Subject: Powered walking exoskeleton for our field crews

Hello,

Our technicians service pumping stations that a van can't reach, and they carry their tools in on foot. We would like a powered lower-body exoskeleton that takes this load off the wearer's back and legs. We build our own field equipment and expect to make ten a year.

It should carry 20 kg at 5 km/h on level ground, and hold that load for the wearer on 300 mm steps too. The load travels in two panniers that we already own: 10 kg each, 150 mm thick, each hung by one 20 mm wide hook that latches on a 10 mm round rail to ISO 11243. Wearers also crouch, step aside and turn. Hip and knee should bend to 100°, the legs should swing 20° aside, and the feet should cope with cross slopes of 5°.

One machine must fit several people: hip to knee 425 to 475 mm, knee to ankle 400 to 435 mm, waist 850 to 1,000 mm. They keep their own boots, with soles up to 320 x 100 mm. With the panniers off, the wearer has to pass a 650 mm gate. Please stay under 18 kg without load.

The sites are dry but dusty, with gravel underfoot, at up to 35 °C. We want an hour of walking per charge. Our chargers are for 48 V batteries and end in a 5.5 x 2.1 mm barrel plug; charging shouldn't mean taking the battery out.

The wearer needs a stop control that cuts all drive power without relying on software. With the power off, he must still be able to walk out.

Our workshop has welding, sheet metal, machining and 3D printing. Suppliers nearby do casting, moulding, forging, extrusion, sewing, surface treatment and circuit boards.

Regards,
Field Equipment

---

## What 20 kg asks of a leg

In single stance one leg carries everything: 20 kg of payload and about 16 kg of machine, or 352 N. Three cases size the joints:

- **Knee, level walking:** an estimated 40.5 N m, still to be tested. The knee swings about 60° in 0.25 s, so its peak speed is 60 / 0.25 x π/2 = 377°/s.
- **Hip, upright:** the payload's moment, plus about 8 N m from the pack (4.6 kg at 0.18 m).
- **Sideways:** the foot's middle lies 107.5 mm inboard of the knee bearing, so 352 N x 0.1075 m = 38 N m tilts it.

The wearer balances. The machine therefore drives hip and knee flexion, leaves hip roll and yaw free, and springs the ankle.

## Where the panniers hang

| Choice | Option | Result |
|---|---|---|
| Panniers | behind the pack, at least 299 mm behind the hip axis | 196 N x 0.299 m = 59 N m: too much for the hip |
| | **beside the pack, 149 mm behind the hip axis** | 29 N m, 37 with the pack |
| Knee drive | at the hip, with a belt on a 40 mm radius | 96 / 0.04 = 2.4 kN in the belt, and a new belt length for each thigh setting |
| | **on the knee axis** | no belt or linkage, but a heavier swinging leg |
| Reduction | 50 to 1 | 28 N m: too weak |
| | **80 to 1** | 45 N m, 420°/s |
| | 100 to 1 | 56 N m, 336°/s: too slow |
| Hip's free axes | ball joint | passes no flexion torque |
| | **universal joint, roll and yaw** | passes it all with the leg pointing straight ahead |

Each pannier hooks on a 10 x 24 mm seat between flanges. The two pegs screw into a 12 mm tube through both spine rails, which take the weight. With 100 N a side, 112.5 mm outboard of the rail, the tube sees 11,250 N mm / 150 mm³ = 75 MPa. If its shoulder loosens, the peg's M8 root sees 5,200 / 24 = 217 MPa at each step, so the new seats need a fatigue check.

## One drive, four times so far

A frameless 48 V motor gives 0.75 N m. Through an 80 to 1 strain wave set at 75% efficiency that is 45 N m; the gear's rating limits it to 44, and to 96 at peak. There is no brake, and the wearer can drive the gear backward.

What lies behind the gear must take the peak:

- **Output flange:** six M5 screws at 9 kN, friction 0.15, on a 14.5 mm radius: 117 N m. That takes class 10.9 at least, still to be specified: 8.8 gives about 7 kN, or 91 N m.
- **Crossed roller bearing:** 38 N m over its 52 mm roller circle is 2 x 38 / 0.052 = 1.5 kN, plus the weight, against 10.6 kN.
- **End stop:** 96 N m / 38.5 mm = 2.5 kN, or 32 MPa of shear in the pin's 10 mm spigot. A rubber sleeve meets the stop before a steel collar does.
- **Thigh head:** ribs take the leg's twist at an estimated 170 MPa with the rated torque and the payload's side moment; the peak is still to be tested. The 7075 yields near 500, but fatigue is still to be worked out.

A rod through the hollow motor shaft brings the output angle to the outer end. One board there reads both it and the motor's Hall sensors.

## A leg that fits several people

The thigh is a 35 x 20 mm box tube over the tangs of two joint heads. Holes at 11 mm pitch set it from 418 to 484 mm. The shank sets from 398 to 442 mm in the same way.

At the ankle two coil springs of about 7.4 N/mm work 27 mm from the axis: 2 x 7.4 x 27² x π/180 = 0.19 N m per degree. That steadies the foot and leaves push-off to the wearer. A second sprung axis, ±10°, follows the ground.

The heel plate sends two fingers forward toward the ball of the foot. The sole ahead of the nylon forefoot is foam on rubber, so it bends with the boot.

## Shapes for ten a year

Ten machines don't carry moulds or dies, so no made piece needs one.

| Pieces | Material | Process | What it asks of the shape |
|---|---|---|---|
| Joint heads, pelvis, hip plates, heel plates | aluminium 7075-T6 | milled | open pockets, rounded inside corners |
| Motor housings, retainers, hubs | aluminium 7075-T6 | turned, then milled | seats on one axis |
| Thigh and shank tubes | aluminium 6061-T6 | sawn, drilled | stock section, holes only |
| Back plate | aluminium 5052-H32, 1 mm | laser-cut, bent | one 5° crease; rails stiffen it |
| Stop pins | 42CrMo4 | turned, broached | round, hexagon key |
| Ankle axles | stainless steel 304 | turned, ground | non-magnetic beside the angle magnet |
| Shells, covers, cuffs, forefeet | PA12 | printed from nylon powder | thin walls, metal inserts where a screw needs a thread |
| Treads, stop pads | natural rubber | laser-cut | flat blanks |
| Belt, wraps, straps | fabric, foam | cut flat, sewn | strips |

Motors, gears, bearings, seals, battery, switches, buckles and screws are bought.

## Power, stopping and looms

The battery holds 48 V x 6 Ah = 288 Wh and charges through a plugged well in its lid. One contact of the stop button opens the drives' 48 V switch. The other takes the supply from every gate driver. Neither needs software.

A resistor on the pelvic beam burns returned energy. Its thermostat opens at 55 °C, which leaves 20 K of rise on a 35 °C day. It cuts the drives even in mid-step, so the heat of a long descent has to be calculated, and the control board must warn the wearer first.

Three looms a side run to hip, knee and foot. Split clamps hold them on the pack and on the hip plate, so a tug doesn't reach the plugs. Their free lengths suit the longest thigh.

## Building and servicing it

The universal joints go into the pelvic beam first, then back plate, rails and load bar. Each leg, still without looms and end caps, bolts on with four M5 screws. Boards, battery, looms, caps and the pack's shells follow, then harness and belt. Wraps and pads sit on hook and loop, and pull off for washing and to reach the screws beneath.

## Against the brief

| Target | Verdict |
|---|---|
| 20 kg at 5 km/h | To be tested: 44 N m against 40.5 estimated, 420°/s against 377, but only down to 43 V; the stronger knee motors must reach 377 on a nearly empty battery |
| Load held on 300 mm steps | **Missed.** With 32 kg (all but the standing leg) acting 0.2 m behind the knee, 63 N m exceeds the rated 44; the wearer gives the rest. The knee needs a gear rated above 63 N m and a motor above 63 / (80 x 0.75) = 1.05 N m, both good for 377°/s and still held to 96 N m at peak, which add weight and current. The 0.2 m is a guess, to be measured on a step before they are chosen |
| Hip and knee to 100° | Met: the end stops allow 120° |
| 20° aside; 5° cross slope | Met: 25°; 10°. For turning, the hips yaw 20° each way |
| Thigh, shank | Met: 418 to 484, 398 to 442 mm |
| Waist 850 to 1,000 mm | To be tried on: the band hooks over 258 mm of travel |
| Soles 320 x 100 mm | Met: 356 x 115 mm, and 107 between the straps' rivet heads |
| 650 mm gate | Met: 536 mm over the hip caps, about 575 over the looms |
| Panniers | **Missed.** Hook fits: 10 mm seat, 24 wide. But the pegs run crosswise, and so does a pannier's width: from the hook's middle to the pack there is about 35 mm, or 14.5 at the pack's widest, and half of even 150 is 75. The seats must run fore and aft, which loads the tube anew: the hook then can't turn on its seat as the wearer leans, so each pannier twists the tube, and two M4 set screws alone keep that from turning. How to hold it has to be worked out from the panniers' length and height, which the buyer must give. Room for the wearer's arms is then to be tested, and so is swing, as nothing holds the panniers lower down |
| Under 18 kg | To be weighed: budget 14 kg, pieces and wires estimated at 15.9; stronger knee drives and motor relays must fit in the other 2.1 |
| One hour | To be tested: allows 288 W on average |
| Charging in place | The plug fits: a 5.5 x 2.1 mm socket under a 14 mm well. The buyer must say whether his chargers end at 13 x 4.2 = 54.6 V, as these cells need |
| Dust, 35 °C | To be tested: a lip seal closes each drive's output, but the pack's vents are open and need filters. At full load each motor turns 552 - 440 = 112 W into heat under its nylon cover; how that gets out must be settled |
| Stop; walking out unpowered | To be tested, with the motor relays and hand switch fitted |

The first two of these weak spots stay open until wearers of all sizes have tried them; the third must be mended, and the last needs a limit in the control board:

- The knee axis is fixed, so the cuffs' padding takes up the travel of the wearer's own knee.
- The distance between the hips doesn't adjust. The buyer must give his wearers' hip widths, to set against 365 mm between the hip guards.
- Without brakes, a loaded leg gives way to the wearer when power goes. Each motor needs a normally closed relay that brakes it through a resistor, still to be sized, so that a standing leg sinks slowly; in a swinging leg, stored charge must hold the relays open until the foot lands, or they trip the wearer. A hand switch frees all four motors for walking out.
- Four joints at full torque and speed would deliver 4 x 323 W, and more with stronger knees; the 25 A main fuse passes less than that at 48 V. A blown fuse would drop the leg in mid-step, so the control board must cap the battery's current at 22 A and that of each servo board, which has its own 12 A fuse, at 11.5 A, for which their leads are laid out, and take speed before torque.

The model below still lacks these things, and each holds up its release:

- motor relays and hand switch
- stronger knee drives
- turned peg seats
- current limit and brake heat warning in the control board
- a way out for the motors' heat, vent filters and the output screws' class

design.py (build123d, millimetres) builds the pieces and their assembly, and ends with product, the parts list, where each made piece names the folder of its shop programs. Its other words: bodies: what moves as one, the first standing still; joins: how the copies of a body hold; joints: a tree, each at 0 in the pose drawn; stops: copies that meet at the end of a range; couples: gears, screws, belts and cables; springs: their two ends; order: each copy with the way it comes from, and how far; show: about six seconds of the product at work; yearly: how many are made in a year; spec: the ratings, loads, sizes and flows of such a product; drives: what moves each axis; tools: tool points with their payload; balances: it walks, flies, swims or balances; harnesses: wires and cables with their ends, holds and runs, cut to length. Part 1 of 4:

FILE: design.py
"""Powered lower-body exoskeleton: a backpack on a pelvic beam, and two legs of six axes each."""
import functools
import math

from build123d import *


# ---- Skeleton and pose. The wearer faces -x; his left leg is on the -y side.
THIGH, SHANK, ANKLE_HEIGHT = 440, 420, 116
LEG_Y = 200  # from the middle to the inboard face of the thigh
CROSS_BACK, CROSS_Y = 151, 55  # universal joint, between pelvis and hip drive
POSE = {"left": (21, 76), "right": (0, 4)}  # hip and knee flexion
TOES_UP = 4  # the ankle's angle at rest
HIP_RANGE, KNEE_RANGE = (-20, 120), (0, 120)
HIP_ROLL, HIP_YAW, ANKLE_FLEX, ANKLE_ROLL = 25, 20, 30, 10  # each way

# ---- Screws and fits. Every screw and pin that goes into metal is set with medium threadlocker.
PITCH = {3: 0.5, 4: 0.7, 5: 0.8, 6: 1.0, 8: 1.25, 10: 1.5}
CLEARANCE = {3: 3.4, 4: 4.5, 5: 5.5, 6: 6.6}  # ISO 273 medium
CAP_HEAD = {3: 5.5, 4: 7, 5: 8.5, 6: 10}  # ISO 4762
INSERT_LENGTH = {3: 4, 4: 6}
LEAD, PRESS, RUN, END_PLAY = 0.5, 0.02, 0.04, 0.05  # lead-in chamfer, interference, running play, end play
GROUND_PLAY, GRIND_STOCK = 0.03, 0.4  # a ground journal is f7; the wheel takes its stock off each side and leaves as much as a root radius

# ---- Drive: z runs outboard from the thigh head's inboard face, y along its neck
RATIO, RATED, PEAK, MOTOR_RPM, MOTOR_AMPS = 80, 44, 96, 5600, 11.5  # the torques are the gear's, in N m
HEAD_D, HEAD_TOP, HEAD_RIM, HEAD_ROOM, HEAD_STEP = 90, 23.5, 3, 73, (68, 16.5)
ROLLER_BORE, ROLLER_OD, ROLLER_W, ROLLER_PCD = 40, 65, 10, 52  # crossed roller bearing
ROLLER_LIP, HUB_LIP, LIP_TOP = 58, 49, 12.5
ROLLER_SEAT = ROLLER_W + 0.2  # a shim behind each ring is peeled until the ring stands 0.02 to 0.05 proud of its seat
RETAINER_T, OUTPUT_D, SEAL_OD, SEAL_W = 7, 55, 63, 4
OUTPUT_FACE, OUTPUT_HOLLOW = -RETAINER_T - 0.5, 46  # outboard face of hip plate and shank head, and the well for their screws
CASE_PCD, CASE_SCREWS, HUB_PCD, HUB_SCREWS = 80, 8, 29, 6
HUB_FACE, HUB_TOP, HUB_HOLLOW, CUP_BORE, CUP_BOSS = 2, 13.5, (19, 6), 20, 3
SPLINE_OD, CUP_D, GEAR_TOP = 86, 63.5, 30.5
WAVE_BORE, WAVE_W, WAVE_PCD = 24, 6.5, 30
STATOR_OD, STATOR_BORE, STACK, STACK_Z, WINDING = 70, 51, 10, 37.5, 5
ROTOR_BORE, AIR_GAP, ROTOR_OVER = 40, 0.6, 2
BARREL_D, FLANGE_TOP, MOTOR_TOP, END_WALL, END_HUB = 74, 34.5, 56, 2.5, 5
BEARINGS = {"6900": (10, 22, 6)}
CIRCLIPS = {10: (9.6, 1), 16: (15.2, 1), 22: (23, 1)}  # DIN 471 and 472: groove, thickness
ROTOR_BEARING_Z, ROTOR_FLANGE_D, ROTOR_FLANGE_TOP = 39.5, 36, 35
SHIELD_D, SHIELD_T, SHIELD_GAP, LEAD_WINDOW = 74, 0.5, 0.5, (-15, 8.5, 22, 45)
MAGNET_D, MAGNET_H = 4, 2.5
PHASE_SOCKET, PHASE_MOUTH, HALL_LEAD = (12, 10, 5.2), (0, 33, 55.9), (-10.5, 30, 53.3)  # MR30 and sensor leads, on the stator's connection board
BOARD_T, SPACER_H = 1.6, 3
SENSOR_BOARD = [(-15, -13), (-10, -19), (10, -19), (15, -13), (15, 26), (-15, 26)]
SENSOR_HOLES = [(-11, -11), (11, 11)]
CAP_HOLES = [(-21.5, 0), (21.5, 0)]

# ---- Thigh and shank
NECK, NECK_BEND, TANG, TANG_ROOT = 117, 21, 98, -12  # the tang is straight from its root, so the tube slides in by two holes
# Ribs zigzag between the rails of tang and neck and take the leg's twist: 170 MPa at most with rated torque and the payload's side moment
NECK_TRUSS, NECK_RIB = [(13, 66.5), (-13, 66.5), (13, 45), (-13, 24), (13, 3), (-13, -18), (3.5, -44), (-32, -44)], 3.2
TUBE_DEPTH, TUBE_WALL, TUBE_PLAY = 20, 1.5, 0.15
THIGH_TUBE_W, THIGH_TUBE_L, SHANK_TUBE_W = 35, 200, 40
INDEX_PITCH = 11
THIGH_INDEX = [135 + INDEX_PITCH * k for k in range(9)]  # from the joint's axis; the thigh is 418 to 484 long
THIGH_SCREWS = [THIGH_INDEX[4], THIGH_INDEX[6]]
SHANK_OFFSET, SHANK_TUBE_TOP, SHANK_TUBE_END = 19, 85, 95  # behind the leg's line; from the knee; from the ankle
SHANK_INDEX = [112 + INDEX_PITCH * k for k in range(6)]  # from the ankle; the shank is 398 to 442 long
SHANK_SCREWS, SLIDER_END = SHANK_INDEX[2:4], 160
SHANK_HEAD_D, SHANK_HEAD_SCREWS = 100, [94, 151]
SHANK_Z, SHANK_HEAD_BACK = -32.5, -18  # inboard faces of the shank and of its head's disc
SHANK_RAIL, SHANK_RAIL_ENDS, SHANK_HEAD_HOLLOW = 3.5, (-28, -12), (170, 240)  # the rails of its neck, and the arc that lightens its disc
THIGH_OFFSET = NECK * math.sin(math.radians(NECK_BEND))
NECK_RISE = NECK * math.cos(math.radians(NECK_BEND))
TANG_INSET = TUBE_WALL + TUBE_PLAY

# ---- End stops of hip and knee
STOP_R, STOP_OFFSET = 38.5, 14  # the stop pin: radius, and degrees ahead of the neck
PIN_SPIGOT, PIN_THREAD, PIN_KEY, PIN_KEY_DEPTH, PIN_KEY_DRILL = 10, 10, 5, 4, 5.5
STOP_COLLAR, STOP_SLEEVE, STOP_LIP = (15, 4), (16, 3), (12, 1.2)  # on the stop pin: diameter, length
STOP_TRACK_W, KNEE_TRACK_FLOOR = 17, -16  # the pin runs in a notch of the hip plate, and in a blind groove of the shank head

# ---- Covers and caps: height, radius of the drum, place and radius of the tip
WALL = 1.5
COVER_ROWS = [(22, 50, 117, 20.5), (33, 50, 98, 19), (44, 49, 74, 17), (52, 46.5, 53, 16), (56.5, 43, 39, 15), (58.5, 38.5, 30, 13)]
CAP_R, CAP_TAIL, CAP_TIP, CAP_H, CAP_MOUTH_Z, CAP_GRIP = 26, 72, 11, 12, 2.5, 6
COVER_GAP = 3.5  # to the thigh tube's end
COVER_SEAM_R, SEAM_W, SEAM_DEEP = 52, 2, 0.5  # the groove that sets the drum off from the neck
COVER_LIFT, COVER_BOSS = 2.5, 8
LOOM_D, LOOM_GRIP, TIE_MOUNT_AT, TIE_MOUNT_H, TIE_PITCH = 10.2, 9.3, (-THIGH_OFFSET - 4, -136), 11, 13
ANKLE_MOUTH_Z, ANKLE_CAP_SKIRT, SOLE_LEAD_Z = 4.5, 3, 6.4
SOLE_LEAD_D, SOLE_TIE_R = 3, 34

# ---- Ankle: z runs outboard from the face of the shank's disc, y up
ANKLE_Z, ANKLE_DISC_D, ANKLE_DISC_T, ANKLE_GAP = -20.5, 95, 8.5, 0.5
ANKLE_BODY_D, ANKLE_BODY_TOP, ANKLE_TOP = 90, 10, 18.5
ANKLE_COVER_R, ANKLE_NECK_W, ANKLE_NECK_END, ANKLE_CAP_TURN = 12, 31, 67, 17
FLEX_SPRING = dict(wire=1.8, outer=13, active_coils=10, free_length=44, fitted_length=42)
FLEX_SPRING_X, ANKLE_STOP_R = 27, 36
AXLE_D, AXLE_SEAT, AXLE_HOLLOW, ANKLE_BUSH_OD, ANKLE_BUSH_L, ANKLE_SHIM_D, SHIM_T = 16, 17, (11, 24), 18, 15, 24, 0.5
STEM_W, STEM_T, STEM_SINK, STEM_SCREWS = 20, 8, 2, [(0, -53), (0, -61.5)]
STEM_FACE = ANKLE_GAP + STEM_SINK
ROLL_D, ROLL_H, ROLL_DROP, ROLL_Z, ROLL_PIN = 50, 26, 83, 2, 8
ROLL_SPRING = dict(wire=1.8, outer=11, active_coils=4, free_length=21, fitted_length=18)
ROLL_SPRING_X, ROLL_SPRING_SEAT, ROLL_WING = 9.5, 12, 17
ROLL_SCREWS, ROLL_SCREW_SEAT = [(x, y) for x in (-9, 9) for y in (-17, 17)], 12

# ---- Foot: x outboard, y to the rear, z up from the floor
FOOT_W = 115
HEEL_FRONT, HEEL_END, SOLE_TOP, TREAD_T = -46, 95, 20, 3
BALL_Y, BALL_TOP, TOE_R, TOE_ANGLE, TOE_L = -185, 15, 100, 18, 48
FOREFOOT_END = -160  # from here on the sole is soft, and bends with the shoe
LUG_X = 84
FINGER_X, FINGER_W, FINGER_STEPS = 43, 12, [(-100, 15.5), (-142, 11)]  # the heel plate's two fingers in the forefoot: end and top of each step
FINGER_SCREWS = [(side * FINGER_X, y) for side in (-1, 1) for y in (-56, -134)]
GROOVE_PITCH, NOTCH_TOP = 24, 6
TREAD_GROOVES = [-178 + GROOVE_PITCH * k for k in range(-2, 5)]  # along the sole, laid flat
POST_T, POST_W, POST_L, POST_AT, POST_LEAN, POST_SCREWS, POST_THREAD = 5, 14, 72, (-39, 7.8), 15, (0, 8.5), 9
POST_STUD = 38  # a second rivet half way up each heel post
TOE_LUG_T, TOE_LUG_L, TOE_LUG_AT, TOE_LEAN, TOE_RIVETS = 2, 30, (-130, 10), -28, (-4, 4)
HEEL_SENSOR, BALL_SENSOR, SENSOR_D = (0, 55), (0, -139), 24
STRAP_W, STRAP_END, STRAP_ARCH, HEEL_STRAP_LEAN = 25, 12, 33, 50
INSTEP_SEAM, INSTEP_LEAN = 40, -68  # the instep strap is sewn to the heel strap, this far from its rivet
BUCKLE_BAR, BUCKLE_BAR_D = 12.5, 3  # from the buckle's middle to each bar

# ---- Pelvis: the cross and arm have x outboard, y to the rear, z up
CROSS_W, YOKE_GAP, ARM_H, YOKE_T, YOKE_WEB, THRUST_T = 22, 56, 42, 10, 6, 1
TRUNNION_D, TRUNNION_L, CUP_OD = 12, 24, 16
ARM_T, ARM_R, ARM_END, ARM_ROOT_W, ARM_ROOT_END = 8, 40, 70, 30, 43
EAR_SCREWS, EAR_DOWELS = [(25, 8.5), (37, -8.5)], [(25, -8.5), (37, 8.5)]  # two M6 hold the rated torque by friction, the hardened dowels alone the peak
ARM_SCREWS = [(x, y) for x in (79, 102) for y in (-12, 12)]  # from the hip axis
ARM_DOWELS = [(90.5, y) for y in (-13, 13)]
PAD = (8, 22, 2)
HIP_PLATE_T, HIP_PLATE_END, LOOM_CLAMP_AT = 8, 143, (132, 8)
LOOM_PITCH, LOOM_CLAMP_L, LOOM_CLAMP_Z, LOOM_CLAMP_SEAT = 16, 24, 13, 19
LOOM_CLAMP_SCREWS = (-LOOM_PITCH / 2, LOOM_PITCH / 2)
BRIDGE_SCREWS, BRIDGE_DOWELS = [(x, y) for x in (-7, 7) for y in (-26, 26)], [(0, -20), (0, 20)]
BOND_BEAM, BOND_PLATE, TERMINAL_T = (26, -19), (44, -14), 0.8
YAW_STOP = (CROSS_W / 2 + ARM_ROOT_W / 2 * math.sin(math.radians(HIP_YAW))) / math.cos(math.radians(HIP_YAW))
ROLL_LUG, ROLL_LUG_REACH, ROLL_RIB = 12, 38, 7  # the cross's square lug ends the roll on two padded ribs of the beam
BRAKE_AT, BRAKE_SCREWS, BRAKE_TAB = (0, 52), [(-15, 0), (15, 0)], 2  # the braking resistor, SOT-227
THERMOSTAT_AT, THERMOSTAT_L, THERMOSTAT_TAB = (27, 50), 12.5, 1.3  # beside it, TO-220

# ---- Backpack: x across, y up from the hip axis, z to the rear from the back plate
PLATE_X = CROSS_BACK - YOKE_GAP / 2 - YOKE_T
PLATE_T, PLATE_TAIL, BEAM_TOP = 1, (66, 46), 94
PACK_BOTTOM, CREASE, PACK_TOP, LEAN, PACK_REAR, SIDE_DRAFT = 92, 236, 630, 5, 111, 6
# height, half width, depth of the side, depth of the rear, width of the bevel
LOWER_ROWS = [(25, 135, 86, 103, 22), (PACK_BOTTOM, 140, 94, PACK_REAR, 28), (CREASE, 150, 94, PACK_REAR, 30)]
UPPER_ROWS = [LOWER_ROWS[-1], (540, 134, 63, PACK_REAR, 44), (584, 118, 45, 70, 38), (601, 112, 21, 36, 25), (PACK_TOP, 102, 11, 24, 20)]
VENT_FIRST, VENT_PITCH, VENT_H, VENT_FROM, VENT_TO, VENT_DEEP = 266, 58, 36, 17, 101, 7
SPOILER, SPOILER_W = [(45, 539, 8), (113, 539, 10), (128, 588, 9), (104, 597, 16), (45, 572, 8)], 238
LID_ROWS = [(96, 48, 5), (152, 72, 51), (183, 74, 56), (368, 58, 16)]  # height, half width, depth
LID_SCREWS, LID_WALL = [(x, y) for x in (-28, 28) for y in (112, 350)], 1.2
HATCH = (96, 130, 290)  # width, from, to
LOWER_SCREWS, UPPER_SCREWS = [(133, 106), (141, 220)], [(139, 59), (127, 280)]  # each side
NEST_TILT = 21  # the upper shell lies aslant in the printer
RAIL_X, RAIL_T, RAIL_L = 52, 6.5, 290
RAIL_FOOT_SCREWS, RAIL_LOWER_SCREWS, RAIL_UPPER_SCREWS = (57, 87), (150, 225), (40, 160, 275)
STAY_Y, STAY_T, STAY_BOSS, STAY_LUG_H = RAIL_LOWER_SCREWS[1] + 6, 3.5, 9, 4  # the cross stay passes beside a screw of each rail, which holds its lug
STAY_H, STAY_END_H, STAY_STEP = 12, 8.5, 88  # its height in the middle and at the ends, and where it steps down
PEG_AT, PEG_RECESS, SIDE_PANEL = (36, 547), (15, 13), (38, 58, 497, 528)  # depth and height of the pegs in the shell's top recesses; the shallow panel below
PEG_M, PEG_THREAD, PEG_REACH, PEG_FLANGE = 8, 13, 38, (22, 2)  # the peg reaches past the pack's widest place
PEG_SEAT = (10, 24)  # a cycle carrier's rail to ISO 11243, on which a pannier's hook latches
PEG_TOMMY = ((0, 31), 4)  # the hole by which it is screwed tight
LOAD_BAR_D, LOAD_BAR_WALL, LOAD_BAR_L, LOAD_BAR_THREAD, RAIL_EYE = 12, 2.5, 225, 15, 22
BATTERY, BATTERY_Y, BATTERY_Z = (80, 72, 138), 176, 5
CRADLE_SCREWS = [(x, y) for x in (-14, 14) for y in (BATTERY_Y - 49, BATTERY_Y + 49)]
BELT_SCREWS = [(x, y) for x in (-28, 28) for y in (108, 192)]
PACK_CLAMP_AT = (92, 165)
PACK_CLAMP_SCREWS = [(side * PACK_CLAMP_AT[0] + x, PACK_CLAMP_AT[1]) for side in (-1, 1) for x in LOOM_CLAMP_SCREWS]
STANDOFF_L, BOARD_MARGIN = 8, 4.5
DRIVE_BOARD, POWER_BOARD, CONTROL_BOARD = (62, 96), (84, 96), (84, 70)
DRIVE_AT = {"hip": (92, 100), "knee": (92, 222)}  # up the plate from the crease
MOTOR_PLUG = (-2.3, -41.5)  # pin 1 on the servo board
MOTOR_PLUG_PEGS = [(MOTOR_PLUG[0] + x, MOTOR_PLUG[1] + 6.03) for x in (-10.87, 5.17)]  # Molex Mega-Fit 2x2
POWER_AT, CONTROL_AT = (0, 88), (0, 225)
STOP_X, START_X, SWITCH_X, CONTROLS_Z = 88, 46, 14, 85  # on the spoiler's top, behind the right shoulder and above the payload
BUTTON_HOLE, SWITCH_HOLE = 16.2, (19.2, 12.9)
STOP_WALL, STOP_RIBS = 4, (-15, 15)  # the wall is thickened and ribbed to take a slap on the button
CHARGE_AT, CHARGE_WELL, CHARGE_SEAT = (0, 170), 14, PACK_REAR + 51  # the way through the lid to the battery's charge socket

# ---- Harness and cuffs. A strip runs, rolls (angle, radius) or veers in its own plane (angle, radius).
BELT_W, BELT_T, BELT_Y, BELT_HALF, BELT_DEPTH, BELT_REAR_R, BELT_FRONT_R = 140, 6.5, 150, 143, 286, 80, 110
BAND_W, BAND_T, BAND_DIP = 86, 1.5, 14
BAND_TAPE_W, BAND_TAPE_T, BAND_TAB_ARC, BAND_TAB_AT = 30, 1, 10, 42  # webbing along the band, and a tab across it, in degrees of its left bend
BELT_CORNER, BAND_CORNER, SHOULDER_CORNER = 30, 25, 24
CLOTH_T = 0.5  # the nylon that faces every foam pad
BELT_SPACER, STRAP_WASHER = (10, 5), (16, 1)  # the screws clamp cloth and webbing through these, in holes of the foam
PATCH, BAND_PATCH = (40, 20, 2), (80, 60, 1)  # hook and loop, closed, and the band's hook half
BELT_FRONT_ARC, LOOP_REAR_ARC, LOOP_W, LOOP_T = 45, 75, 110, 1  # the pads end 180 mm apart, and the left one is faced with loop
BACK_PAD_PATCHES = [(-86, 38), (86, 38), (-92, 148), (92, 148), (0, 357)]
BACK_PAD_T, LUMBAR = 25, (120, 130, 20)
SHOULDER_W, SHOULDER_T, SHOULDER_X, SHOULDER_START, SHOULDER_SCREWS = 56, 10.5, 74, 170, (18, 38)
SHOULDER_PATH = [("run", 50), ("roll", 20, 60), ("run", 88), ("roll", 65, 85), ("run", 38), ("roll", 62, 90), ("run", 30),
                 ("roll", 28, 80), ("veer", -9, 380), ("roll", 30, 70), ("run", 36)]
WEBBING_T, WEBBING_SLANT, WEBBING_BEND, WEBBING_HOLES, WEBBING_END = 1.5, 64, 3, (5, 32), 50
SEWN_LAP, FREE_TAIL, SHOULDER_BUCKLE = 14, 50, 10  # beyond a buckle's two bars; from the padded strap's end to its buckle
# height, corner radius, straight run beside the link, taper, radius of the veers, place down the link, gap to the tube, straps
CUFFS = {"thigh": dict(height=180, radius=76, run=28, taper=4, veer=115, down=220, gap=15, straps=(40, -40)),
         "shank": dict(height=190, radius=54, run=15, taper=3, veer=115, down=199, gap=11, straps=(25, -45))}
WRAP_T, CUFF_MARGIN, CUFF_REACH = 3.5, 35, 50
CUFF_DEPTH, CUFF_SKINS, CUFF_RIB, STRAP_LIFT = 7, (1.6, 1), 1.5, 2.8  # the shell's twin wall, through which the straps run
SHANK_CUFF_SCREWS = [22 * (k - 1.5) for k in range(4)]
CUFF_POST_HOLE, CUFF_POST_H, CUFF_SEAT = 10, TUBE_DEPTH - TUBE_WALL, 4


# ================================================================ Sketches and features
def polar(radius, angle):
    return radius * math.cos(math.radians(angle)), radius * math.sin(math.radians(angle))


def bolt_circle(pcd, count, start=0):
    return [polar(pcd / 2, start + 360 * k / count) for k in range(count)]


def both_sides(points):
    return [(side * x, y) for side in (-1, 1) for x, y in points]


def symmetric(*corners):
    """Corners of the right half, completed by their mirror images."""
    return [*corners, *((-c[0], *c[1:]) for c in reversed(corners))]


def contour(*corners):
    """A polygon whose corners (x, y) or (x, y, radius) may be rounded."""
    spots, ends, edges = [Vector(*c[:2]) for c in corners], [], []
    for k, corner in enumerate(corners):
        here, radius = spots[k], corner[2] if len(corner) > 2 else 0
        back, on = (spots[k - 1] - here).normalized(), (spots[(k + 1) % len(spots)] - here).normalized()
        half = math.radians(back.get_angle(on)) / 2
        reach = radius / math.tan(half)
        ends.append((here + back * reach, radius and here + (back + on).normalized() * (radius / math.sin(half) - radius), here + on * reach))
    for k, (start, middle, end) in enumerate(ends):
        if (start - ends[k - 1][2]).length > 1e-6:
            edges.append(Edge.make_line(ends[k - 1][2], start))
        if isinstance(middle, Vector):
            edges.append(Edge.make_three_point_arc(start, middle, end))
    return Face(Wire(edges))


def oblong(x0, x1, y0, y1, radius=0):
    return contour((x0, y0, radius), (x1, y0, radius), (x1, y1, radius), (x0, y1, radius))


def disc(d, at=(0, 0)):
    return Face(Wire.make_circle(d / 2, Plane(origin=at)))


def teardrop(radius, length, tip):
    """Two circles, at the origin and at length along y, and their tangents."""
    lean = math.degrees(math.asin((radius - tip) / length))
    (x0, y0), (x1, y1) = polar(radius, lean), polar(tip, lean)
    y1 += length
    return Face(Wire([Edge.make_three_point_arc((-x0, y0), (0, -radius), (x0, y0)), Edge.make_line((x0, y0), (x1, y1)),
                      Edge.make_three_point_arc((x1, y1), (0, length + tip), (-x1, y1)), Edge.make_line((-x1, y1), (-x0, y0))]))


def bar(a, b, width):
    """A round-ended bar from a to b."""
    return Pos(*a) * Rot(0, 0, bearing_of(a, b) - 90) * teardrop(width / 2, math.dist(a, b), width / 2)


def bearing_of(a, b):
    return math.degrees(math.atan2(b[1] - a[1], b[0] - a[0]))


def carried(place, point):
    return tuple((place * Pos(*point)).position)[:2]


def crescent(inner, outer, start, end):
    """A round-ended arc between two radii."""
    with BuildSketch() as sketch:
        middle = (inner + outer) / 2
        SlotArc(Edge.make_three_point_arc(*(polar(middle, a) for a in (start, (start + end) / 2, end))), outer - inner)
    return sketch.face()


def blend(*faces, radius):
    """The union of faces, with its hollow corners rounded for the cutter."""
    with BuildSketch() as sketch:
        for face in faces:
            add(face)
        whole = sketch.face()
        hollow = [v for v in whole.vertices() if sum(whole.is_inside(Vector(v) + Vector(*polar(0.2, a))) for a in range(1, 360, 6)) > 31]
        fillet(hollow, radius)
    return sketch.face()


def half_section(profile):
    """The half section of a round piece, from (diameter, z) or (diameter, z, radius)."""
    return Plane.XZ * contour(*((p[0] / 2, *p[1:]) for p in profile))


def pad(outline, z0, z1, plane=Plane.XY, mode=Mode.ADD):
    for face in outline if isinstance(outline, list) else [outline]:
        extrude(plane.offset(min(z0, z1)).location * face, abs(z1 - z0), dir=plane.z_dir, mode=mode)


def pocket(outline, z0, z1, plane=Plane.XY):
    pad(outline, z0, z1, plane, Mode.SUBTRACT)


def round_cut(points, profile, plane=Plane.XY):
    tool = Solid.revolve(half_section([(0, profile[0][1]), *profile, (0, profile[-1][1])]), 360, Axis.Z)
    add([plane.location * Pos(*p) * tool for p in points], mode=Mode.SUBTRACT)


def drill(points, d, face, end, plane=Plane.XY):
    round_cut(points, [(d, face), (d, end)], plane)


def seat(points, d, face, end, plane=Plane.XY, lead=LEAD):
    """A bore with a lead-in chamfer."""
    round_cut(points, [(d + 2 * lead, face), (d, face + math.copysign(lead, end - face)), (d, end)], plane)


def blind_thread(points, m, face, end, plane=Plane.XY):
    core = m - PITCH[m]
    round_cut(points, [(m, face), (m, end), (core, end), (core, end + math.copysign(3 * PITCH[m], end - face))], plane)


def countersink(points, m, face, end, plane=Plane.XY):
    """For ISO 10642."""
    head = 2.24 * m
    round_cut(points, [(head, face), (CLEARANCE[m], face + math.copysign((head - CLEARANCE[m]) / 2, end - face)), (CLEARANCE[m], end)], plane)


def insert_hole(points, m, face, way, plane=Plane.XY):
    """For a heat-set insert, with room for the screw's tip."""
    drill(points, m + 1, face, face + way * (INSERT_LENGTH[m] + 2.5), plane)


def skin(sections, ruled=False):
    return Solid.make_loft([face.outer_wire() for face in sections], ruled)


def turned(profile):
    with BuildPart() as piece:
        revolve(half_section(profile), Axis.Z)
    return piece.part


def ring(bore, d, z0, z1):
    return turned([(bore, z0), (d, z0), (d, z1), (bore, z1)])


def opposite(part):
    """The same piece for the other side."""
    with BuildPart() as piece:
        add(part)
        mirror(about=Plane.YZ, mode=Mode.REPLACE)
    return piece.part


CENTRE = [(0, 0)]
SIDE_VIEW = Plane(origin=(0, 0, 0), x_dir=(0, 0, 1), z_dir=(-1, 0, 0))  # sketches in (z, y)


def stations(path):
    """Where a strip stands before each move and after the last: it runs along y, with its width along x."""
    places = [Location()]
    for kind, amount, *rest in path:
        radius = math.copysign(rest[0], amount) if rest else 0
        step = {"run": Pos(0, amount, 0), "roll": Pos(0, 0, radius) * Rot(amount, 0, 0) * Pos(0, 0, -radius),
                "veer": Pos(-radius, 0, 0) * Rot(0, 0, amount) * Pos(radius, 0, 0)}[kind]
        places.append(places[-1] * step)
    return places


def corner_offcut(across, inward, radius):
    """What rounds the end of a strip that lies toward inward along y."""
    (left, right), depth = across, inward * radius
    return contour((left - 1, depth), (left, depth), (left, 0, radius), (right, 0, radius), (right, depth), (right + 1, depth), (right + 1, -inward), (left - 1, -inward))


def strip(path, across, through, start=Location(), holes=(), corners=(0, 0)):
    """A strip between two values of x and of z, led along its path; holes are (move, distance along it, diameter); corners are the radii at its two ends."""
    places = [start * place for place in stations(path)]
    with BuildPart() as piece:
        for place, (kind, amount, *rest) in zip(places, path):
            section, way = place * (Plane.XZ * oblong(*across, *through)), math.copysign(1, amount)
            if kind == "run":
                extrude(section, amount, dir=Plane(place).y_dir)
            else:
                axis = Axis((0, 0, way * rest[0]), (way, 0, 0)) if kind == "roll" else Axis((-way * rest[0], 0, 0), (0, 0, way))
                revolve(section, axis.located(place), abs(amount))
        for move, along, d in holes:
            drill([(0, along)], d, *through, Plane(places[move]))
        for place, inward, radius in zip((places[0], places[-1]), (1, -1), corners):
            if radius:
                pocket(corner_offcut(across, inward, radius), through[0] - 1, through[1] + 1, Plane(place))
    return piece.part


# ================================================================ Drive
CASE_HOLES = bolt_circle(CASE_PCD, CASE_SCREWS)
OUTPUT_HOLES, CUP_HOLES = bolt_circle(HUB_PCD, HUB_SCREWS), bolt_circle(HUB_PCD, HUB_SCREWS, 30)
WAVE_HOLES = bolt_circle(WAVE_PCD, 4)
ROTOR_BEARING_TOP = ROTOR_BEARING_Z + 2 * BEARINGS["6900"][2]


def stop_hole(hand):
    return polar(STOP_R, 90 - hand * STOP_OFFSET)


def scallop(hand, k):
    """Lightens the gear case between two of its screws"""
    return Rot(0, 0, -hand * (k + 1.5) * 360 / CASE_SCREWS) * oblong(-12, 12, STOP_R, HEAD_D, 5.5)


def truss(nodes, rib, radius=3.2):
    """The windows between ribs that zigzag from node to node."""
    return [Face(contour(*((*node, radius + rib / 2) for node in nodes[k:k + 3])).outer_wire().offset_2d(-rib / 2)) for k in range(len(nodes) - 2)]


def tang_plane(hand):
    return Plane(Pos(0, NECK) * Rot(0, 0, hand * NECK_BEND))


def make_thigh_head(hand):
    """Gear case, neck and the tang that slides in the thigh tube. Hand 1: left hip and right knee; -1: the other two."""
    tang, half, top = tang_plane(hand), THIGH_TUBE_W / 2 - TANG_INSET, TUBE_DEPTH - TANG_INSET
    on_tang = lambda x, s, radius: (*tuple(tang.from_local_coords((hand * x, s)))[:2], radius)
    neck = contour((hand * 25, 20), on_tang(half, TANG_ROOT, 30), on_tang(half, TANG, 4), on_tang(-half, TANG, 4), on_tang(-half, TANG_ROOT - 8, 20),
                   (-hand * 23, 58, 20), (-hand * 25, 20))
    with BuildPart() as head:
        pad(blend(disc(HEAD_D), neck, radius=9), 0, top)
        pad(disc(HEAD_D), top, HEAD_TOP + HEAD_RIM)
        pocket(oblong(-25, 25, TANG_ROOT, TANG + 5), 0, TANG_INSET, tang)
        pocket(truss([(hand * x, s) for x, s in NECK_TRUSS], NECK_RIB), 0, top, tang)
        pocket([bar((hand * 13.5, 51), (hand * 13.5, 61), 11), disc(16, (-hand * 8, 54))], 0, top)
        pocket([scallop(hand, k) for k in range(5)], 0, HEAD_TOP - 2.5)
        drill([(0, s - NECK_RISE) for s in THIGH_SCREWS], 4, top, 0, tang)
        pocket([bar((x, THIGH_SCREWS[0] - NECK_RISE + 2.5), (x, TANG - 7), 8) for x in (-8.3, 8.3)], 0, top, tang)
        seat(CENTRE, SPLINE_OD, HEAD_TOP + HEAD_RIM, HEAD_TOP)
        drill(CENTRE, HEAD_ROOM, HEAD_TOP, HEAD_STEP[1])
        drill(CENTRE, *HEAD_STEP, LIP_TOP)  # keeps a wall between the gear's grease and the pins' holes
        drill(CENTRE, ROLLER_LIP, LIP_TOP, 0)
        seat(CENTRE, ROLLER_OD, 0, ROLLER_SEAT)
        blind_thread(CASE_HOLES, 3, HEAD_TOP, HEAD_TOP - 10)
        blind_thread(CASE_HOLES, 3, 0, 6.5)
        blind_thread([stop_hole(hand)], 6, 0, PIN_THREAD + 2)
    return head.part


SEAL_FLOOR = -RETAINER_T + SEAL_W + LEAD
RETAINER = [(ROLLER_LIP, 0), (HEAD_D - 1, 0), (HEAD_D, -LEAD), (HEAD_D, -RETAINER_T + LEAD), (HEAD_D - 1, -RETAINER_T),
            (SEAL_OD + 1, -RETAINER_T), (SEAL_OD, -RETAINER_T + LEAD), (SEAL_OD, SEAL_FLOOR), (ROLLER_LIP, SEAL_FLOOR)]


def make_bearing_retainer():
    """Clamps the output bearing, holds the lip seal and locates the stop pin of either side"""
    with BuildPart() as retainer:
        revolve(half_section(RETAINER), Axis.Z)
        pocket([scallop(1, k) for k in range(CASE_SCREWS - 2)], -RETAINER_T, 0)
        countersink(CASE_HOLES, 3, -RETAINER_T, 0)
        seat(both_sides([stop_hole(1)]), PIN_SPIGOT, -RETAINER_T, 0, lead=0.3)
    return retainer.part


HUB = [(0, HUB_FACE + HUB_HOLLOW[1]), (HUB_HOLLOW[0], HUB_FACE + HUB_HOLLOW[1]), (HUB_HOLLOW[0], HUB_FACE),
       (ROLLER_BORE - 1, HUB_FACE), (ROLLER_BORE, HUB_FACE + LEAD), (ROLLER_BORE, ROLLER_SEAT), (HUB_LIP, ROLLER_SEAT), (HUB_LIP, LIP_TOP),
       (40, LIP_TOP), (40, HUB_TOP), (CUP_BORE - PRESS, HUB_TOP), (CUP_BORE - PRESS, HUB_TOP + 2), (CUP_BORE - 1, HUB_TOP + 2.5), (0, HUB_TOP + 2.5)]


def make_output_hub():
    with BuildPart() as hub:
        revolve(half_section(HUB), Axis.Z)
        drill(OUTPUT_HOLES + CUP_HOLES, 5, HUB_FACE, HUB_TOP)
        seat(CENTRE, MAGNET_D - PRESS, HUB_TOP + 2.5, HUB_FACE)
    return hub.part


ROD_START, ROD_END = HUB_FACE + HUB_HOLLOW[1], MOTOR_TOP - MAGNET_H


def make_sensing_rod():
    """Brings the output's angle up through the hollow rotor shaft"""
    return ring(0, MAGNET_D, ROD_START, ROD_END)


def groove(d, z, play=0):
    """A circlip's groove in a profile that rises along diameter d."""
    root, thick = CIRCLIPS[d]
    return [(d - play, z), (root, z), (root, z + thick + 0.1), (d - play, z + thick + 0.1)]


ROTOR_SHAFT = [(5, GEAR_TOP - 3), (WAVE_BORE - 1, GEAR_TOP - 3), (WAVE_BORE - PRESS, GEAR_TOP - 2.5), (WAVE_BORE - PRESS, GEAR_TOP),
               (ROTOR_FLANGE_D + 4 * PRESS, GEAR_TOP), (ROTOR_FLANGE_D + 4 * PRESS, ROTOR_FLANGE_TOP - LEAD), (ROTOR_FLANGE_D - 1, ROTOR_FLANGE_TOP),
               (13, ROTOR_FLANGE_TOP), (13, ROTOR_BEARING_Z), (10, ROTOR_BEARING_Z), *groove(10, ROTOR_BEARING_TOP), (10, ROD_END), (9, ROD_END + LEAD), (5, ROD_END + LEAD)]


def make_rotor_shaft():
    with BuildPart() as shaft:
        revolve(half_section(ROTOR_SHAFT), Axis.Z)
        drill(WAVE_HOLES, 3, GEAR_TOP, ROTOR_FLANGE_TOP)
    return shaft.part


ROTOR_FOOT, ROTOR_TOP = STACK_Z - ROTOR_OVER, STACK_Z + STACK + ROTOR_OVER
SHIELD_Z = GEAR_TOP + SHIELD_GAP
FLINGER_Z = SHIELD_Z + SHIELD_T + SHIELD_GAP
ROTOR_SLEEVE = [(ROTOR_FLANGE_D + 1, GEAR_TOP), (ROTOR_BORE, GEAR_TOP), (ROTOR_BORE, FLINGER_Z), (44, FLINGER_Z), (44, ROTOR_FOOT), (ROTOR_BORE - RUN, ROTOR_FOOT),
                (ROTOR_BORE - RUN, ROTOR_TOP - LEAD), (ROTOR_BORE - 1, ROTOR_TOP), (ROTOR_FLANGE_D, ROTOR_TOP), (ROTOR_FLANGE_D, GEAR_TOP + LEAD)]


def make_rotor_sleeve():
    return turned(ROTOR_SLEEVE)


def make_grease_shield():
    """Walls the gear off from the motor. Its edge runs in a labyrinth between sleeve and wave generator, which throws grease back to the teeth"""
    return ring(ROTOR_BORE + 0.6, SHIELD_D - 0.1, SHIELD_Z, SHIELD_Z + SHIELD_T)


MOTOR_BLANK = [(0, GEAR_TOP - 2.5), (HEAD_D - 0.6, GEAR_TOP - 2.5), (HEAD_D, GEAR_TOP - 2.2), (HEAD_D, FLANGE_TOP - LEAD), (HEAD_D - 1, FLANGE_TOP),
               (BARREL_D, FLANGE_TOP), (BARREL_D, MOTOR_TOP - 2), (BARREL_D - 4, MOTOR_TOP), (0, MOTOR_TOP)]


def make_motor_housing():
    """Stator seat, rotor bearing seat and the pilot on the circular spline are cut from one side"""
    seat_d, boss_face = BEARINGS["6900"][1], ROTOR_BEARING_Z - 2.7
    groove_d, clip = CIRCLIPS[seat_d]
    with BuildPart() as housing:
        revolve(half_section(MOTOR_BLANK), Axis.Z)
        seat(CENTRE, SPLINE_OD, GEAR_TOP - 2.5, GEAR_TOP)
        drill(CENTRE, SHIELD_D, GEAR_TOP, SHIELD_Z + SHIELD_T)
        seat(CENTRE, STATOR_OD + 0.05, SHIELD_Z + SHIELD_T, STACK_Z + STACK)
        drill(CENTRE, STATOR_OD - 2, GEAR_TOP, MOTOR_TOP - END_WALL)
        pad(disc(50), MOTOR_TOP - END_HUB, MOTOR_TOP)
        pad(disc(28), boss_face, MOTOR_TOP)
        seat(CENTRE, seat_d, boss_face, ROTOR_BEARING_TOP)
        drill(CENTRE, groove_d, ROTOR_BEARING_Z - clip - 0.1, ROTOR_BEARING_Z)
        drill(CENTRE, 19.5, ROTOR_BEARING_TOP, MOTOR_TOP)
        drill(CASE_HOLES, CLEARANCE[3], GEAR_TOP, FLANGE_TOP)
        pocket([scallop(1, k) for k in range(CASE_SCREWS)], GEAR_TOP + WALL, FLANGE_TOP)
        drill(SENSOR_HOLES + CAP_HOLES, 3, MOTOR_TOP, MOTOR_TOP - END_HUB)
        pocket(oblong(*LEAD_WINDOW, 4.2), MOTOR_TOP - END_HUB, MOTOR_TOP)  # the stator's socket and sensor leads pass as it slides in
    return housing.part


def output_boss(face):
    """The boss by which hip plate and shank head run in the seal and clamp the bearing's inner ring to the hub."""
    revolve(half_section([(0, face), (OUTPUT_D, face), (OUTPUT_D, -1), (OUTPUT_D - 1, -LEAD), (50, -LEAD), (50, 0), (ROLLER_BORE - PRESS, 0),
                          (ROLLER_BORE - PRESS, HUB_FACE - LEAD), (ROLLER_BORE - PRESS - 1, HUB_FACE), (0, HUB_FACE)]), Axis.Z)


OUTPUT_SCREW_SEAT = -1.7


def output_screws(face):
    drill(OUTPUT_HOLES, CLEARANCE[5], face, HUB_FACE)
    drill(OUTPUT_HOLES, 9, face, OUTPUT_SCREW_SEAT)
    drill(CENTRE, OUTPUT_HOLLOW, face, -RETAINER_T)


def make_sensor_board():
    with BuildPart() as board:
        pad(contour(*SENSOR_BOARD), 0, BOARD_T)
        drill(SENSOR_HOLES, 3.2, 0, BOARD_T)
    return board.part


# ================================================================ End stops
STOP_TRACK = (STOP_R - STOP_TRACK_W / 2, STOP_R + STOP_TRACK_W / 2)


def pin_profile(body, m, threaded):
    """The body from its keyed end on, an undercut and the thread."""
    (d, start), shoulder, root = body[0], body[-1][1], m - 1.4 * PITCH[m]
    end = shoulder + threaded
    return [(0, start), (d - 0.6, start), (d, start + 0.3), *body[1:],
            (root, shoulder), (root, shoulder + 2), (m, shoulder + 2), (m, end - (m - root) / 2), (root, end), (0, end)]


def spigot(d, end=-0.3):
    """It fits the bearing retainer, and keeps the shear off the thread. It ends short of the thigh head,
    so that the pin's shoulder is clamped on the retainer and takes the bending."""
    return [(d, -RETAINER_T), (d, end - 0.2), (d - 0.4, end)]


STOP_COLLAR_Z = -RETAINER_T - STOP_COLLAR[1]
STOP_SLEEVE_Z = STOP_COLLAR_Z - STOP_SLEEVE[1]
# Body, thread and its length. Hip plate or shank head squeezes the sleeve's wall by a sixth, and then meets the steel collar.
STOP_PIN = ([(STOP_LIP[0], STOP_SLEEVE_Z - STOP_LIP[1]), (STOP_LIP[0], STOP_SLEEVE_Z), (PIN_SPIGOT, STOP_SLEEVE_Z), (PIN_SPIGOT, STOP_COLLAR_Z),
             (STOP_COLLAR[0] - 0.6, STOP_COLLAR_Z), (STOP_COLLAR[0], STOP_COLLAR_Z + 0.3), (STOP_COLLAR[0], -RETAINER_T), *spigot(PIN_SPIGOT - RUN)], 6, PIN_THREAD)


def make_stop_pin(body, m, threaded):
    start = body[0][1]
    with BuildPart() as pin:
        revolve(half_section(pin_profile(body, m, threaded)), Axis.Z)
        pocket(contour(*bolt_circle(PIN_KEY / math.cos(math.pi / 6), 6)), start, start + PIN_KEY_DEPTH)
        drill(CENTRE, PIN_KEY, start, start + PIN_KEY_DRILL)  # room for the broach's chips
    return pin.part


# ================================================================ Tubes, shank and ankle
def box_tube(width, y0, y1):
    with BuildSketch(Plane.XZ.offset(-y0)) as section:
        with Locations((0, TUBE_DEPTH / 2)):
            RectangleRounded(width, TUBE_DEPTH, TUBE_WALL)
            Rectangle(width - 2 * TUBE_WALL, TUBE_DEPTH - 2 * TUBE_WALL, mode=Mode.SUBTRACT)
    extrude(section.sketch, y1 - y0, dir=(0, 1, 0))


THIGH_TUBE_START = (THIGH - THIGH_TUBE_L) / 2
SHANK_CUFF_Y = [SHANK - CUFFS["shank"]["down"] + y for y in SHANK_CUFF_SCREWS]


def make_thigh_tube():
    """y runs up from the knee."""
    with BuildPart() as tube:
        box_tube(THIGH_TUBE_W, THIGH_TUBE_START, THIGH - THIGH_TUBE_START)
        drill([(0, y) for y in THIGH_INDEX], CLEARANCE[4], TUBE_DEPTH, TUBE_DEPTH / 2)
        drill([(0, THIGH - y) for y in THIGH_SCREWS], CLEARANCE[4], TUBE_DEPTH, 0)
    return tube.part


def make_shank_tube():
    """y runs up from the ankle."""
    with BuildPart() as tube:
        box_tube(SHANK_TUBE_W, SHANK_TUBE_END, SHANK - SHANK_TUBE_TOP)
        drill([(0, y) for y in SHANK_INDEX], CLEARANCE[4], TUBE_DEPTH, TUBE_DEPTH / 2)
        drill([(0, y) for y in SHANK_CUFF_Y], CLEARANCE[4], TUBE_DEPTH, TUBE_DEPTH / 2)
        drill([(0, y) for y in SHANK_CUFF_Y], CUFF_POST_HOLE, 0, TUBE_DEPTH / 2)
        drill([(0, SHANK - y) for y in SHANK_HEAD_SCREWS], CLEARANCE[4], 0, TUBE_DEPTH / 2)
    return tube.part


KNEE_NECK = 90 + NECK_BEND
KNEE_STOP_ANGLE = KNEE_NECK + STOP_OFFSET
COLLAR_PLAY = math.degrees((STOP_TRACK_W - STOP_COLLAR[0]) / 2 / STOP_R)
KNEE_TRACK = (KNEE_STOP_ANGLE - KNEE_RANGE[1] + COLLAR_PLAY, KNEE_STOP_ANGLE - KNEE_RANGE[0] - COLLAR_PLAY)


def make_shank_head():
    """Bolted to the knee's output hub: x to the rear, y up the shank, z as in the drive. The ends of its groove meet the stop pin's collar
    with the leg straight and fully bent. Its tang is bonded into the tube with epoxy, which fills the play, and screwed"""
    front, rear, end = SHANK_OFFSET - SHANK_TUBE_W / 2, SHANK_OFFSET + SHANK_TUBE_W / 2, -SHANK_HEAD_SCREWS[1] - 5
    outline, face = blend(disc(SHANK_HEAD_D), oblong(front, rear, -SHANK_TUBE_TOP, 0), radius=24), SHANK_Z + TUBE_DEPTH

    def neck(inset, foot, foot_radius):
        (x0, x1), (y0, y1) = (front + inset, rear - inset), SHANK_RAIL_ENDS
        return contour((x0, foot, foot_radius), (x1, foot, foot_radius), (x1, y1 - inset, 9 - inset), (x0, y0 - inset, 9 - inset))

    with BuildPart() as head:
        pad(outline, SHANK_HEAD_BACK, face)
        pad(disc(SHANK_HEAD_D), face, OUTPUT_FACE)
        pad(neck(0, -SHANK_TUBE_TOP, 0), SHANK_Z, SHANK_HEAD_BACK)
        pocket(neck(SHANK_RAIL, 7 - SHANK_TUBE_TOP, 5.5), SHANK_Z, SHANK_HEAD_BACK)
        pocket([crescent(*STOP_TRACK, *arc) for arc in (KNEE_TRACK, SHANK_HEAD_HOLLOW)], KNEE_TRACK_FLOOR, OUTPUT_FACE)
        output_boss(OUTPUT_FACE)
        output_screws(SHANK_HEAD_BACK)
        pad(contour((front + TANG_INSET, -SHANK_TUBE_TOP), (front + TANG_INSET, end, 4), (rear - TANG_INSET, end, 4), (rear - TANG_INSET, -SHANK_TUBE_TOP)),
            SHANK_Z + TANG_INSET, SHANK_Z + TUBE_DEPTH - TANG_INSET)
        pocket([oblong(x - 6, x + 6, -SHANK_TUBE_TOP - 7, -SHANK_TUBE_TOP, 3.2) for x in (front - 1, rear + 1)], SHANK_Z, 0)  # cutter relief
        drill([(SHANK_OFFSET, -y) for y in SHANK_HEAD_SCREWS], 4, SHANK_Z, 0)
        pocket(oblong(front + 5, rear - 5, 4.5 - SHANK_HEAD_SCREWS[1], -4.5 - SHANK_HEAD_SCREWS[0], 5.5), SHANK_Z + TANG_INSET + WALL, 0)
    return head.part


def spring_windows(face, floor, plane=Plane.XY):
    """Half of each flexion spring lies in the shank's disc, and half in the housing."""
    half = FLEX_SPRING["fitted_length"] / 2
    window = contour((17, -half, 3.2), (36.5, -half, 3.2), (41.5, -7, 10), (41.5, 7, 10), (36.5, half, 3.2), (17, half, 3.2))
    pocket([window, Rot(0, 0, 180) * window], face, floor, plane)


SLIDER_BACK = SHANK_Z + TANG_INSET - ANKLE_Z
WINDOW_DEPTH = FLEX_SPRING["outer"] / 2 + 0.25

def make_ankle_slider():
    front, rear = (SHANK_OFFSET + side * (SHANK_TUBE_W / 2 - TANG_INSET) for side in (-1, 1))
    end, top, rest = SLIDER_END, SLIDER_BACK + TUBE_DEPTH - 2 * TANG_INSET, Plane(Rot(0, 0, -TOES_UP))
    with BuildPart() as slider:
        pad(blend(disc(ANKLE_DISC_D), contour((front, 0), (rear, 0), (rear, end, 4), (front, end, 4)), radius=20), SLIDER_BACK, top)
        pocket(disc(ANKLE_DISC_D + 8), 0, top)
        pocket(disc(ANKLE_DISC_D + 8), SLIDER_BACK, -ANKLE_DISC_T)
        spring_windows(0, -WINDOW_DEPTH, rest)
        pocket(crescent(ANKLE_STOP_R - 3.25, ANKLE_STOP_R + 3.25, 90 - ANKLE_FLEX, 90 + ANKLE_FLEX), 0, -WINDOW_DEPTH, rest)
        pocket(contour(*symmetric((12, -44, 12), (34, -29, 3.2), (34, -24, 2.6), (14, -24, 3), (14, -15, 4))), 0, -WINDOW_DEPTH, rest)
        pocket(oblong(front + 3, rear - 3, 56, SHANK_SCREWS[0] - 5, 5.5), SLIDER_BACK, top - 1.5)
        pocket(oblong(front + 3, rear - 3, 56, end - 3, 5.5), SLIDER_BACK, top - 7)
        pocket([oblong(x - 5.25, x + 5.25, SHANK_SCREWS[0] - 3, end - 4, 5.2) for x in (front + 8.5, rear - 8.5)], SLIDER_BACK, top - 1.5)
        seat(CENTRE, AXLE_SEAT, -ANKLE_DISC_T, 0)
        drill([(SHANK_OFFSET, y) for y in SHANK_SCREWS], 4, top, SLIDER_BACK)
    return slider.part


# A side moment of 24 N m at the sole presses the bush's edges with 40 MPa.
ANKLE_BUSH_TOP = ANKLE_GAP + ANKLE_BUSH_L
ANKLE_CLIP_Z, AXLE_SHOULDER = ANKLE_BUSH_TOP + SHIM_T + END_PLAY, -0.2


def axle_profile(stock=0):
    foot, seat_d, play = -ANKLE_DISC_T, AXLE_SEAT + 2 * PRESS, GROUND_PLAY - 2 * stock
    return [(0, foot - 2), (AXLE_SEAT + 3, foot - 2), (AXLE_SEAT + 4, foot - 1.5), (AXLE_SEAT + 4, foot), (seat_d, foot), (seat_d, AXLE_SHOULDER - LEAD),
            (AXLE_D - play, AXLE_SHOULDER - stock), *groove(AXLE_D, ANKLE_CLIP_Z, play), (AXLE_D - play, ANKLE_TOP - 0.3 - stock), (AXLE_D - 0.6, ANKLE_TOP), (0, ANKLE_TOP)]


def make_ankle_axle():
    """Austenitic, so that it leaves the field of the magnet in its end alone."""
    with BuildPart() as axle:
        revolve(half_section(axle_profile()), Axis.Z)
        drill(CENTRE, MAGNET_D + 0.1, ANKLE_TOP, ANKLE_TOP - MAGNET_H)
        drill(CENTRE, AXLE_HOLLOW[0], -ANKLE_DISC_T - 2, AXLE_HOLLOW[1] - ANKLE_DISC_T - 2)
    return axle.part


def either_way(points):
    """The ankle's cap and board lean to the rear on both legs."""
    return [carried(Rot(0, 0, way * ANKLE_CAP_TURN), p) for way in (-1, 1) for p in points]


def make_ankle_housing():
    half = ANKLE_NECK_W / 2 - WALL - 0.3
    with BuildPart() as housing:
        pad(blend(disc(ANKLE_BODY_D), oblong(-half, half, -ANKLE_NECK_END, 0, 3), radius=5.5), ANKLE_GAP, ANKLE_BODY_TOP)
        pad(contour(*symmetric((10, -18, 5), (24.5, -9, 5), (24.5, 9, 5), (10, 18, 5))), ANKLE_BODY_TOP, ANKLE_TOP)
        spring_windows(ANKLE_GAP, ANKLE_GAP + WINDOW_DEPTH)
        pocket([contour((s * 10, -24, 3.2), (s * 36, -24, 3.2), (s * 20, -37, 10), (s * 10, -40, 3.2)) for s in (-1, 1)], ANKLE_GAP, ANKLE_BODY_TOP)
        pocket([contour((s * 7, 24, 3.2), (s * 36, 24, 3.2), (s * 20, 38, 10), (s * 7, 42, 3.2)) for s in (-1, 1)], ANKLE_GAP, ANKLE_BODY_TOP)
        pocket(oblong(-STEM_W / 2 - 0.05, STEM_W / 2 + 0.05, -80, -44, 3.2), ANKLE_GAP, STEM_FACE)  # keys the roll rocker
        seat(CENTRE, ANKLE_BUSH_OD, ANKLE_GAP, ANKLE_BUSH_TOP, lead=0.3)
        drill(CENTRE, ANKLE_SHIM_D + 1, ANKLE_BUSH_TOP, ANKLE_TOP)
        seat([(0, ANKLE_STOP_R)], 6 - PRESS, ANKLE_GAP, ANKLE_BODY_TOP)
        drill(STEM_SCREWS, CLEARANCE[4], ANKLE_GAP, ANKLE_BODY_TOP)
        blind_thread(either_way(SENSOR_HOLES + CAP_HOLES), 3, ANKLE_TOP, ANKLE_TOP - 7)
    return housing.part


def make_spring(sizes):
    return ring(sizes["outer"] - 2 * sizes["wire"], sizes["outer"], 0, sizes["fitted_length"])


ROLL_PIVOT_Z = ANKLE_HEIGHT - ROLL_DROP
ROLL_SPRING_Z = SOLE_TOP - ROLL_SPRING_SEAT


def make_roll_rocker():
    """In the ankle's frame: a stem to the housing, and two wings that stand on the springs and end the travel"""
    tilt, face = math.radians(ANKLE_ROLL), STEM_FACE
    sole = -ROLL_DROP - (ROLL_PIVOT_Z - SOLE_TOP - ROLL_WING * math.sin(tilt)) / math.cos(tilt)
    profile = contour((face - STEM_T, -48.5, 1), (face - STEM_T, -76, 6), (ROLL_Z - ROLL_WING, -84, 2), (ROLL_Z - ROLL_WING, sole), (ROLL_Z + ROLL_WING, sole),
                      (ROLL_Z + ROLL_WING, -84, 2), (face, -72, 6), (face, -48.5, 1))
    with BuildPart() as rocker:
        pad(profile, -STEM_W / 2, STEM_W / 2, SIDE_VIEW)
        seat([(ROLL_Z, -ROLL_DROP)], ROLL_PIN + 2, STEM_W / 2, -STEM_W / 2, SIDE_VIEW)
        drill(STEM_SCREWS, 4, face, face - STEM_T)
        seat_y = ANKLE_HEIGHT - ROLL_SPRING_Z - ROLL_SPRING["fitted_length"]
        drill([(0, ROLL_Z + x) for x in (-ROLL_SPRING_X, ROLL_SPRING_X)], ROLL_SPRING["outer"] + 1.5, -sole, seat_y, Plane.XZ)
    return rocker.part


def make_roll_housing():
    """The silver cylinder under the ankle; z = 0 on the heel plate."""
    half = STEM_W / 2 + 0.1
    with BuildPart() as housing:
        Cylinder(ROLL_D / 2, ROLL_H, align=(Align.CENTER, Align.CENTER, Align.MIN))
        chamfer(housing.edges().filter_by(GeomType.CIRCLE), 1)
        pocket(oblong(-20, 20, -half - 1, half + 1, 4.2), 0, ROLL_H - 6)
        pad([contour((-12, s * (half + 1)), (-6, s * half), (6, s * half), (12, s * (half + 1))) for s in (-1, 1)], 0, ROLL_H - 6)  # cheeks
        pocket(oblong(-14.5, 14.5, -half, half, 4.2), 0, ROLL_H)
        drill([(0, ROLL_PIVOT_Z - SOLE_TOP)], ROLL_PIN - PRESS, -ROLL_D / 2, ROLL_D / 2, Plane.XZ)
        blind_thread(ROLL_SCREWS, 4, 0, 10)
    return housing.part


# ================================================================ Foot
SOLE_LEAD_AT, BOOT_NECK, BOOT_TAIL, HEEL_WALL = (36, 40, 9.5), 9, 12, 2.5  # where the lead leaves the force film, and its boot in the heel's wall
SOLE_LEAD_Y = SOLE_LEAD_AT[1]


def post_place(at, lean):
    """A binding post on the foot's side, sketched in (y, z)."""
    return Pos(*at) * Rot(0, 0, -lean)


def fingers(end, play=0):
    """They take the robot's weight from the ankle to the ball once the heel lifts: 105 MPa if one bears it all."""
    half, root = FINGER_W / 2 + play, HEEL_FRONT - play
    finger = contour(*symmetric((half, end - play, half - 1), (half, root, 5.5 - play), (half + 6, root), (half + 6, HEEL_FRONT + 1)))
    return [Pos(side * FINGER_X, 0) * finger for side in (-1, 1)]


def make_heel_plate():
    half, lug = FOOT_W / 2, ROLL_D / 2
    outline = contour((-half, HEEL_FRONT), (half, HEEL_FRONT), (half, -lug, 3.2), (LUG_X + lug, -lug, lug), (LUG_X + lug, lug, lug),
                      (half, lug, 8), (half, HEEL_END, 50), (-half, HEEL_END, 50))
    with BuildPart() as heel:
        pad(outline, TREAD_T, SOLE_TOP)
        for end, top in FINGER_STEPS:
            pad(fingers(end), TREAD_T, top)
        pocket([contour((s * 2, -18, 6), (s * 42, -18, 6), (s * 55, 6, 20), (s * 55, 92.5, 45), (s * 1.5, 92.5, 5.5), (s * 1.5, 68, 5.5), (s * 11, 63, 8), (s * 11, 47, 8), (s * 2, 42, 6))
                for s in (-1, 1)] + [oblong(-37, 37, HEEL_FRONT + 3, -22, 5.5)], TREAD_T, SOLE_TOP - 1.5)
        pocket(oblong(half + 5, LUG_X + 2 * lug, -2 * lug, 2 * lug), TREAD_T, ROLL_SPRING_Z - 2)
        pocket(oblong(half - 1, LUG_X - ROLL_WING - 1, -14, 14, 4), TREAD_T, SOLE_TOP - 3)
        pocket(oblong(45, 65, SOLE_LEAD_Y - BOOT_NECK / 2, SOLE_LEAD_Y + BOOT_NECK / 2), TREAD_T, SOLE_LEAD_AT[2] + BOOT_NECK / 2)  # for the lead's boot
        drill([(LUG_X + x, 0) for x in (-ROLL_SPRING_X, ROLL_SPRING_X)], ROLL_SPRING["outer"] + 2, SOLE_TOP, ROLL_SPRING_Z)
        screws = [(LUG_X + x, y) for x, y in ROLL_SCREWS]
        drill(screws, CLEARANCE[4], TREAD_T, SOLE_TOP)
        drill(screws, 8, TREAD_T, ROLL_SCREW_SEAT)
        drill(FINGER_SCREWS, 4, TREAD_T, SOLE_TOP)
        for side in (-1, 1):
            blind_thread([carried(post_place(POST_AT, POST_LEAN), (0, y)) for y in POST_SCREWS], 4, side * half, side * (half - POST_THREAD), Plane.YZ)
    return heel.part


TOE_PATH = [("roll", TOE_ANGLE, TOE_R)]
BALL = Pos(0, BALL_Y, 0) * Rot(0, 0, 180)
TOE = Plane(BALL * stations(TOE_PATH)[-1])
TOE_OUTLINE = symmetric((FOOT_W / 2, 0), (FOOT_W / 2, TOE_L, 46))
GROOVE_W, GROOVE_L = 5, 30
PLATE_GROOVES = [y for y in TREAD_GROOVES if y > FOREFOOT_END]
CELL, CELL_ROWS = 21, [y + GROOVE_PITCH / 2 for y in PLATE_GROOVES]
FOOTBED = Plane(Pos(0, HEEL_FRONT, SOLE_TOP) * Rot(math.degrees(math.atan2(SOLE_TOP - BALL_TOP, HEEL_FRONT - FOREFOOT_END)), 0, 0) * Pos(0, -HEEL_FRONT))


def finger_screw_top(y):
    return FOOTBED.from_local_coords((0, y, -0.3)).Z


def along_sole(y):
    """The tread's underside at that place of its length, laid flat."""
    beyond, radius = max(BALL_Y - y, 0), TOE_R - TREAD_T / 2
    angle = min(math.degrees(beyond / radius), TOE_ANGLE)
    return Plane(BALL * stations([("roll", angle, TOE_R), ("run", BALL_Y - y - math.radians(angle) * radius)])[-1])
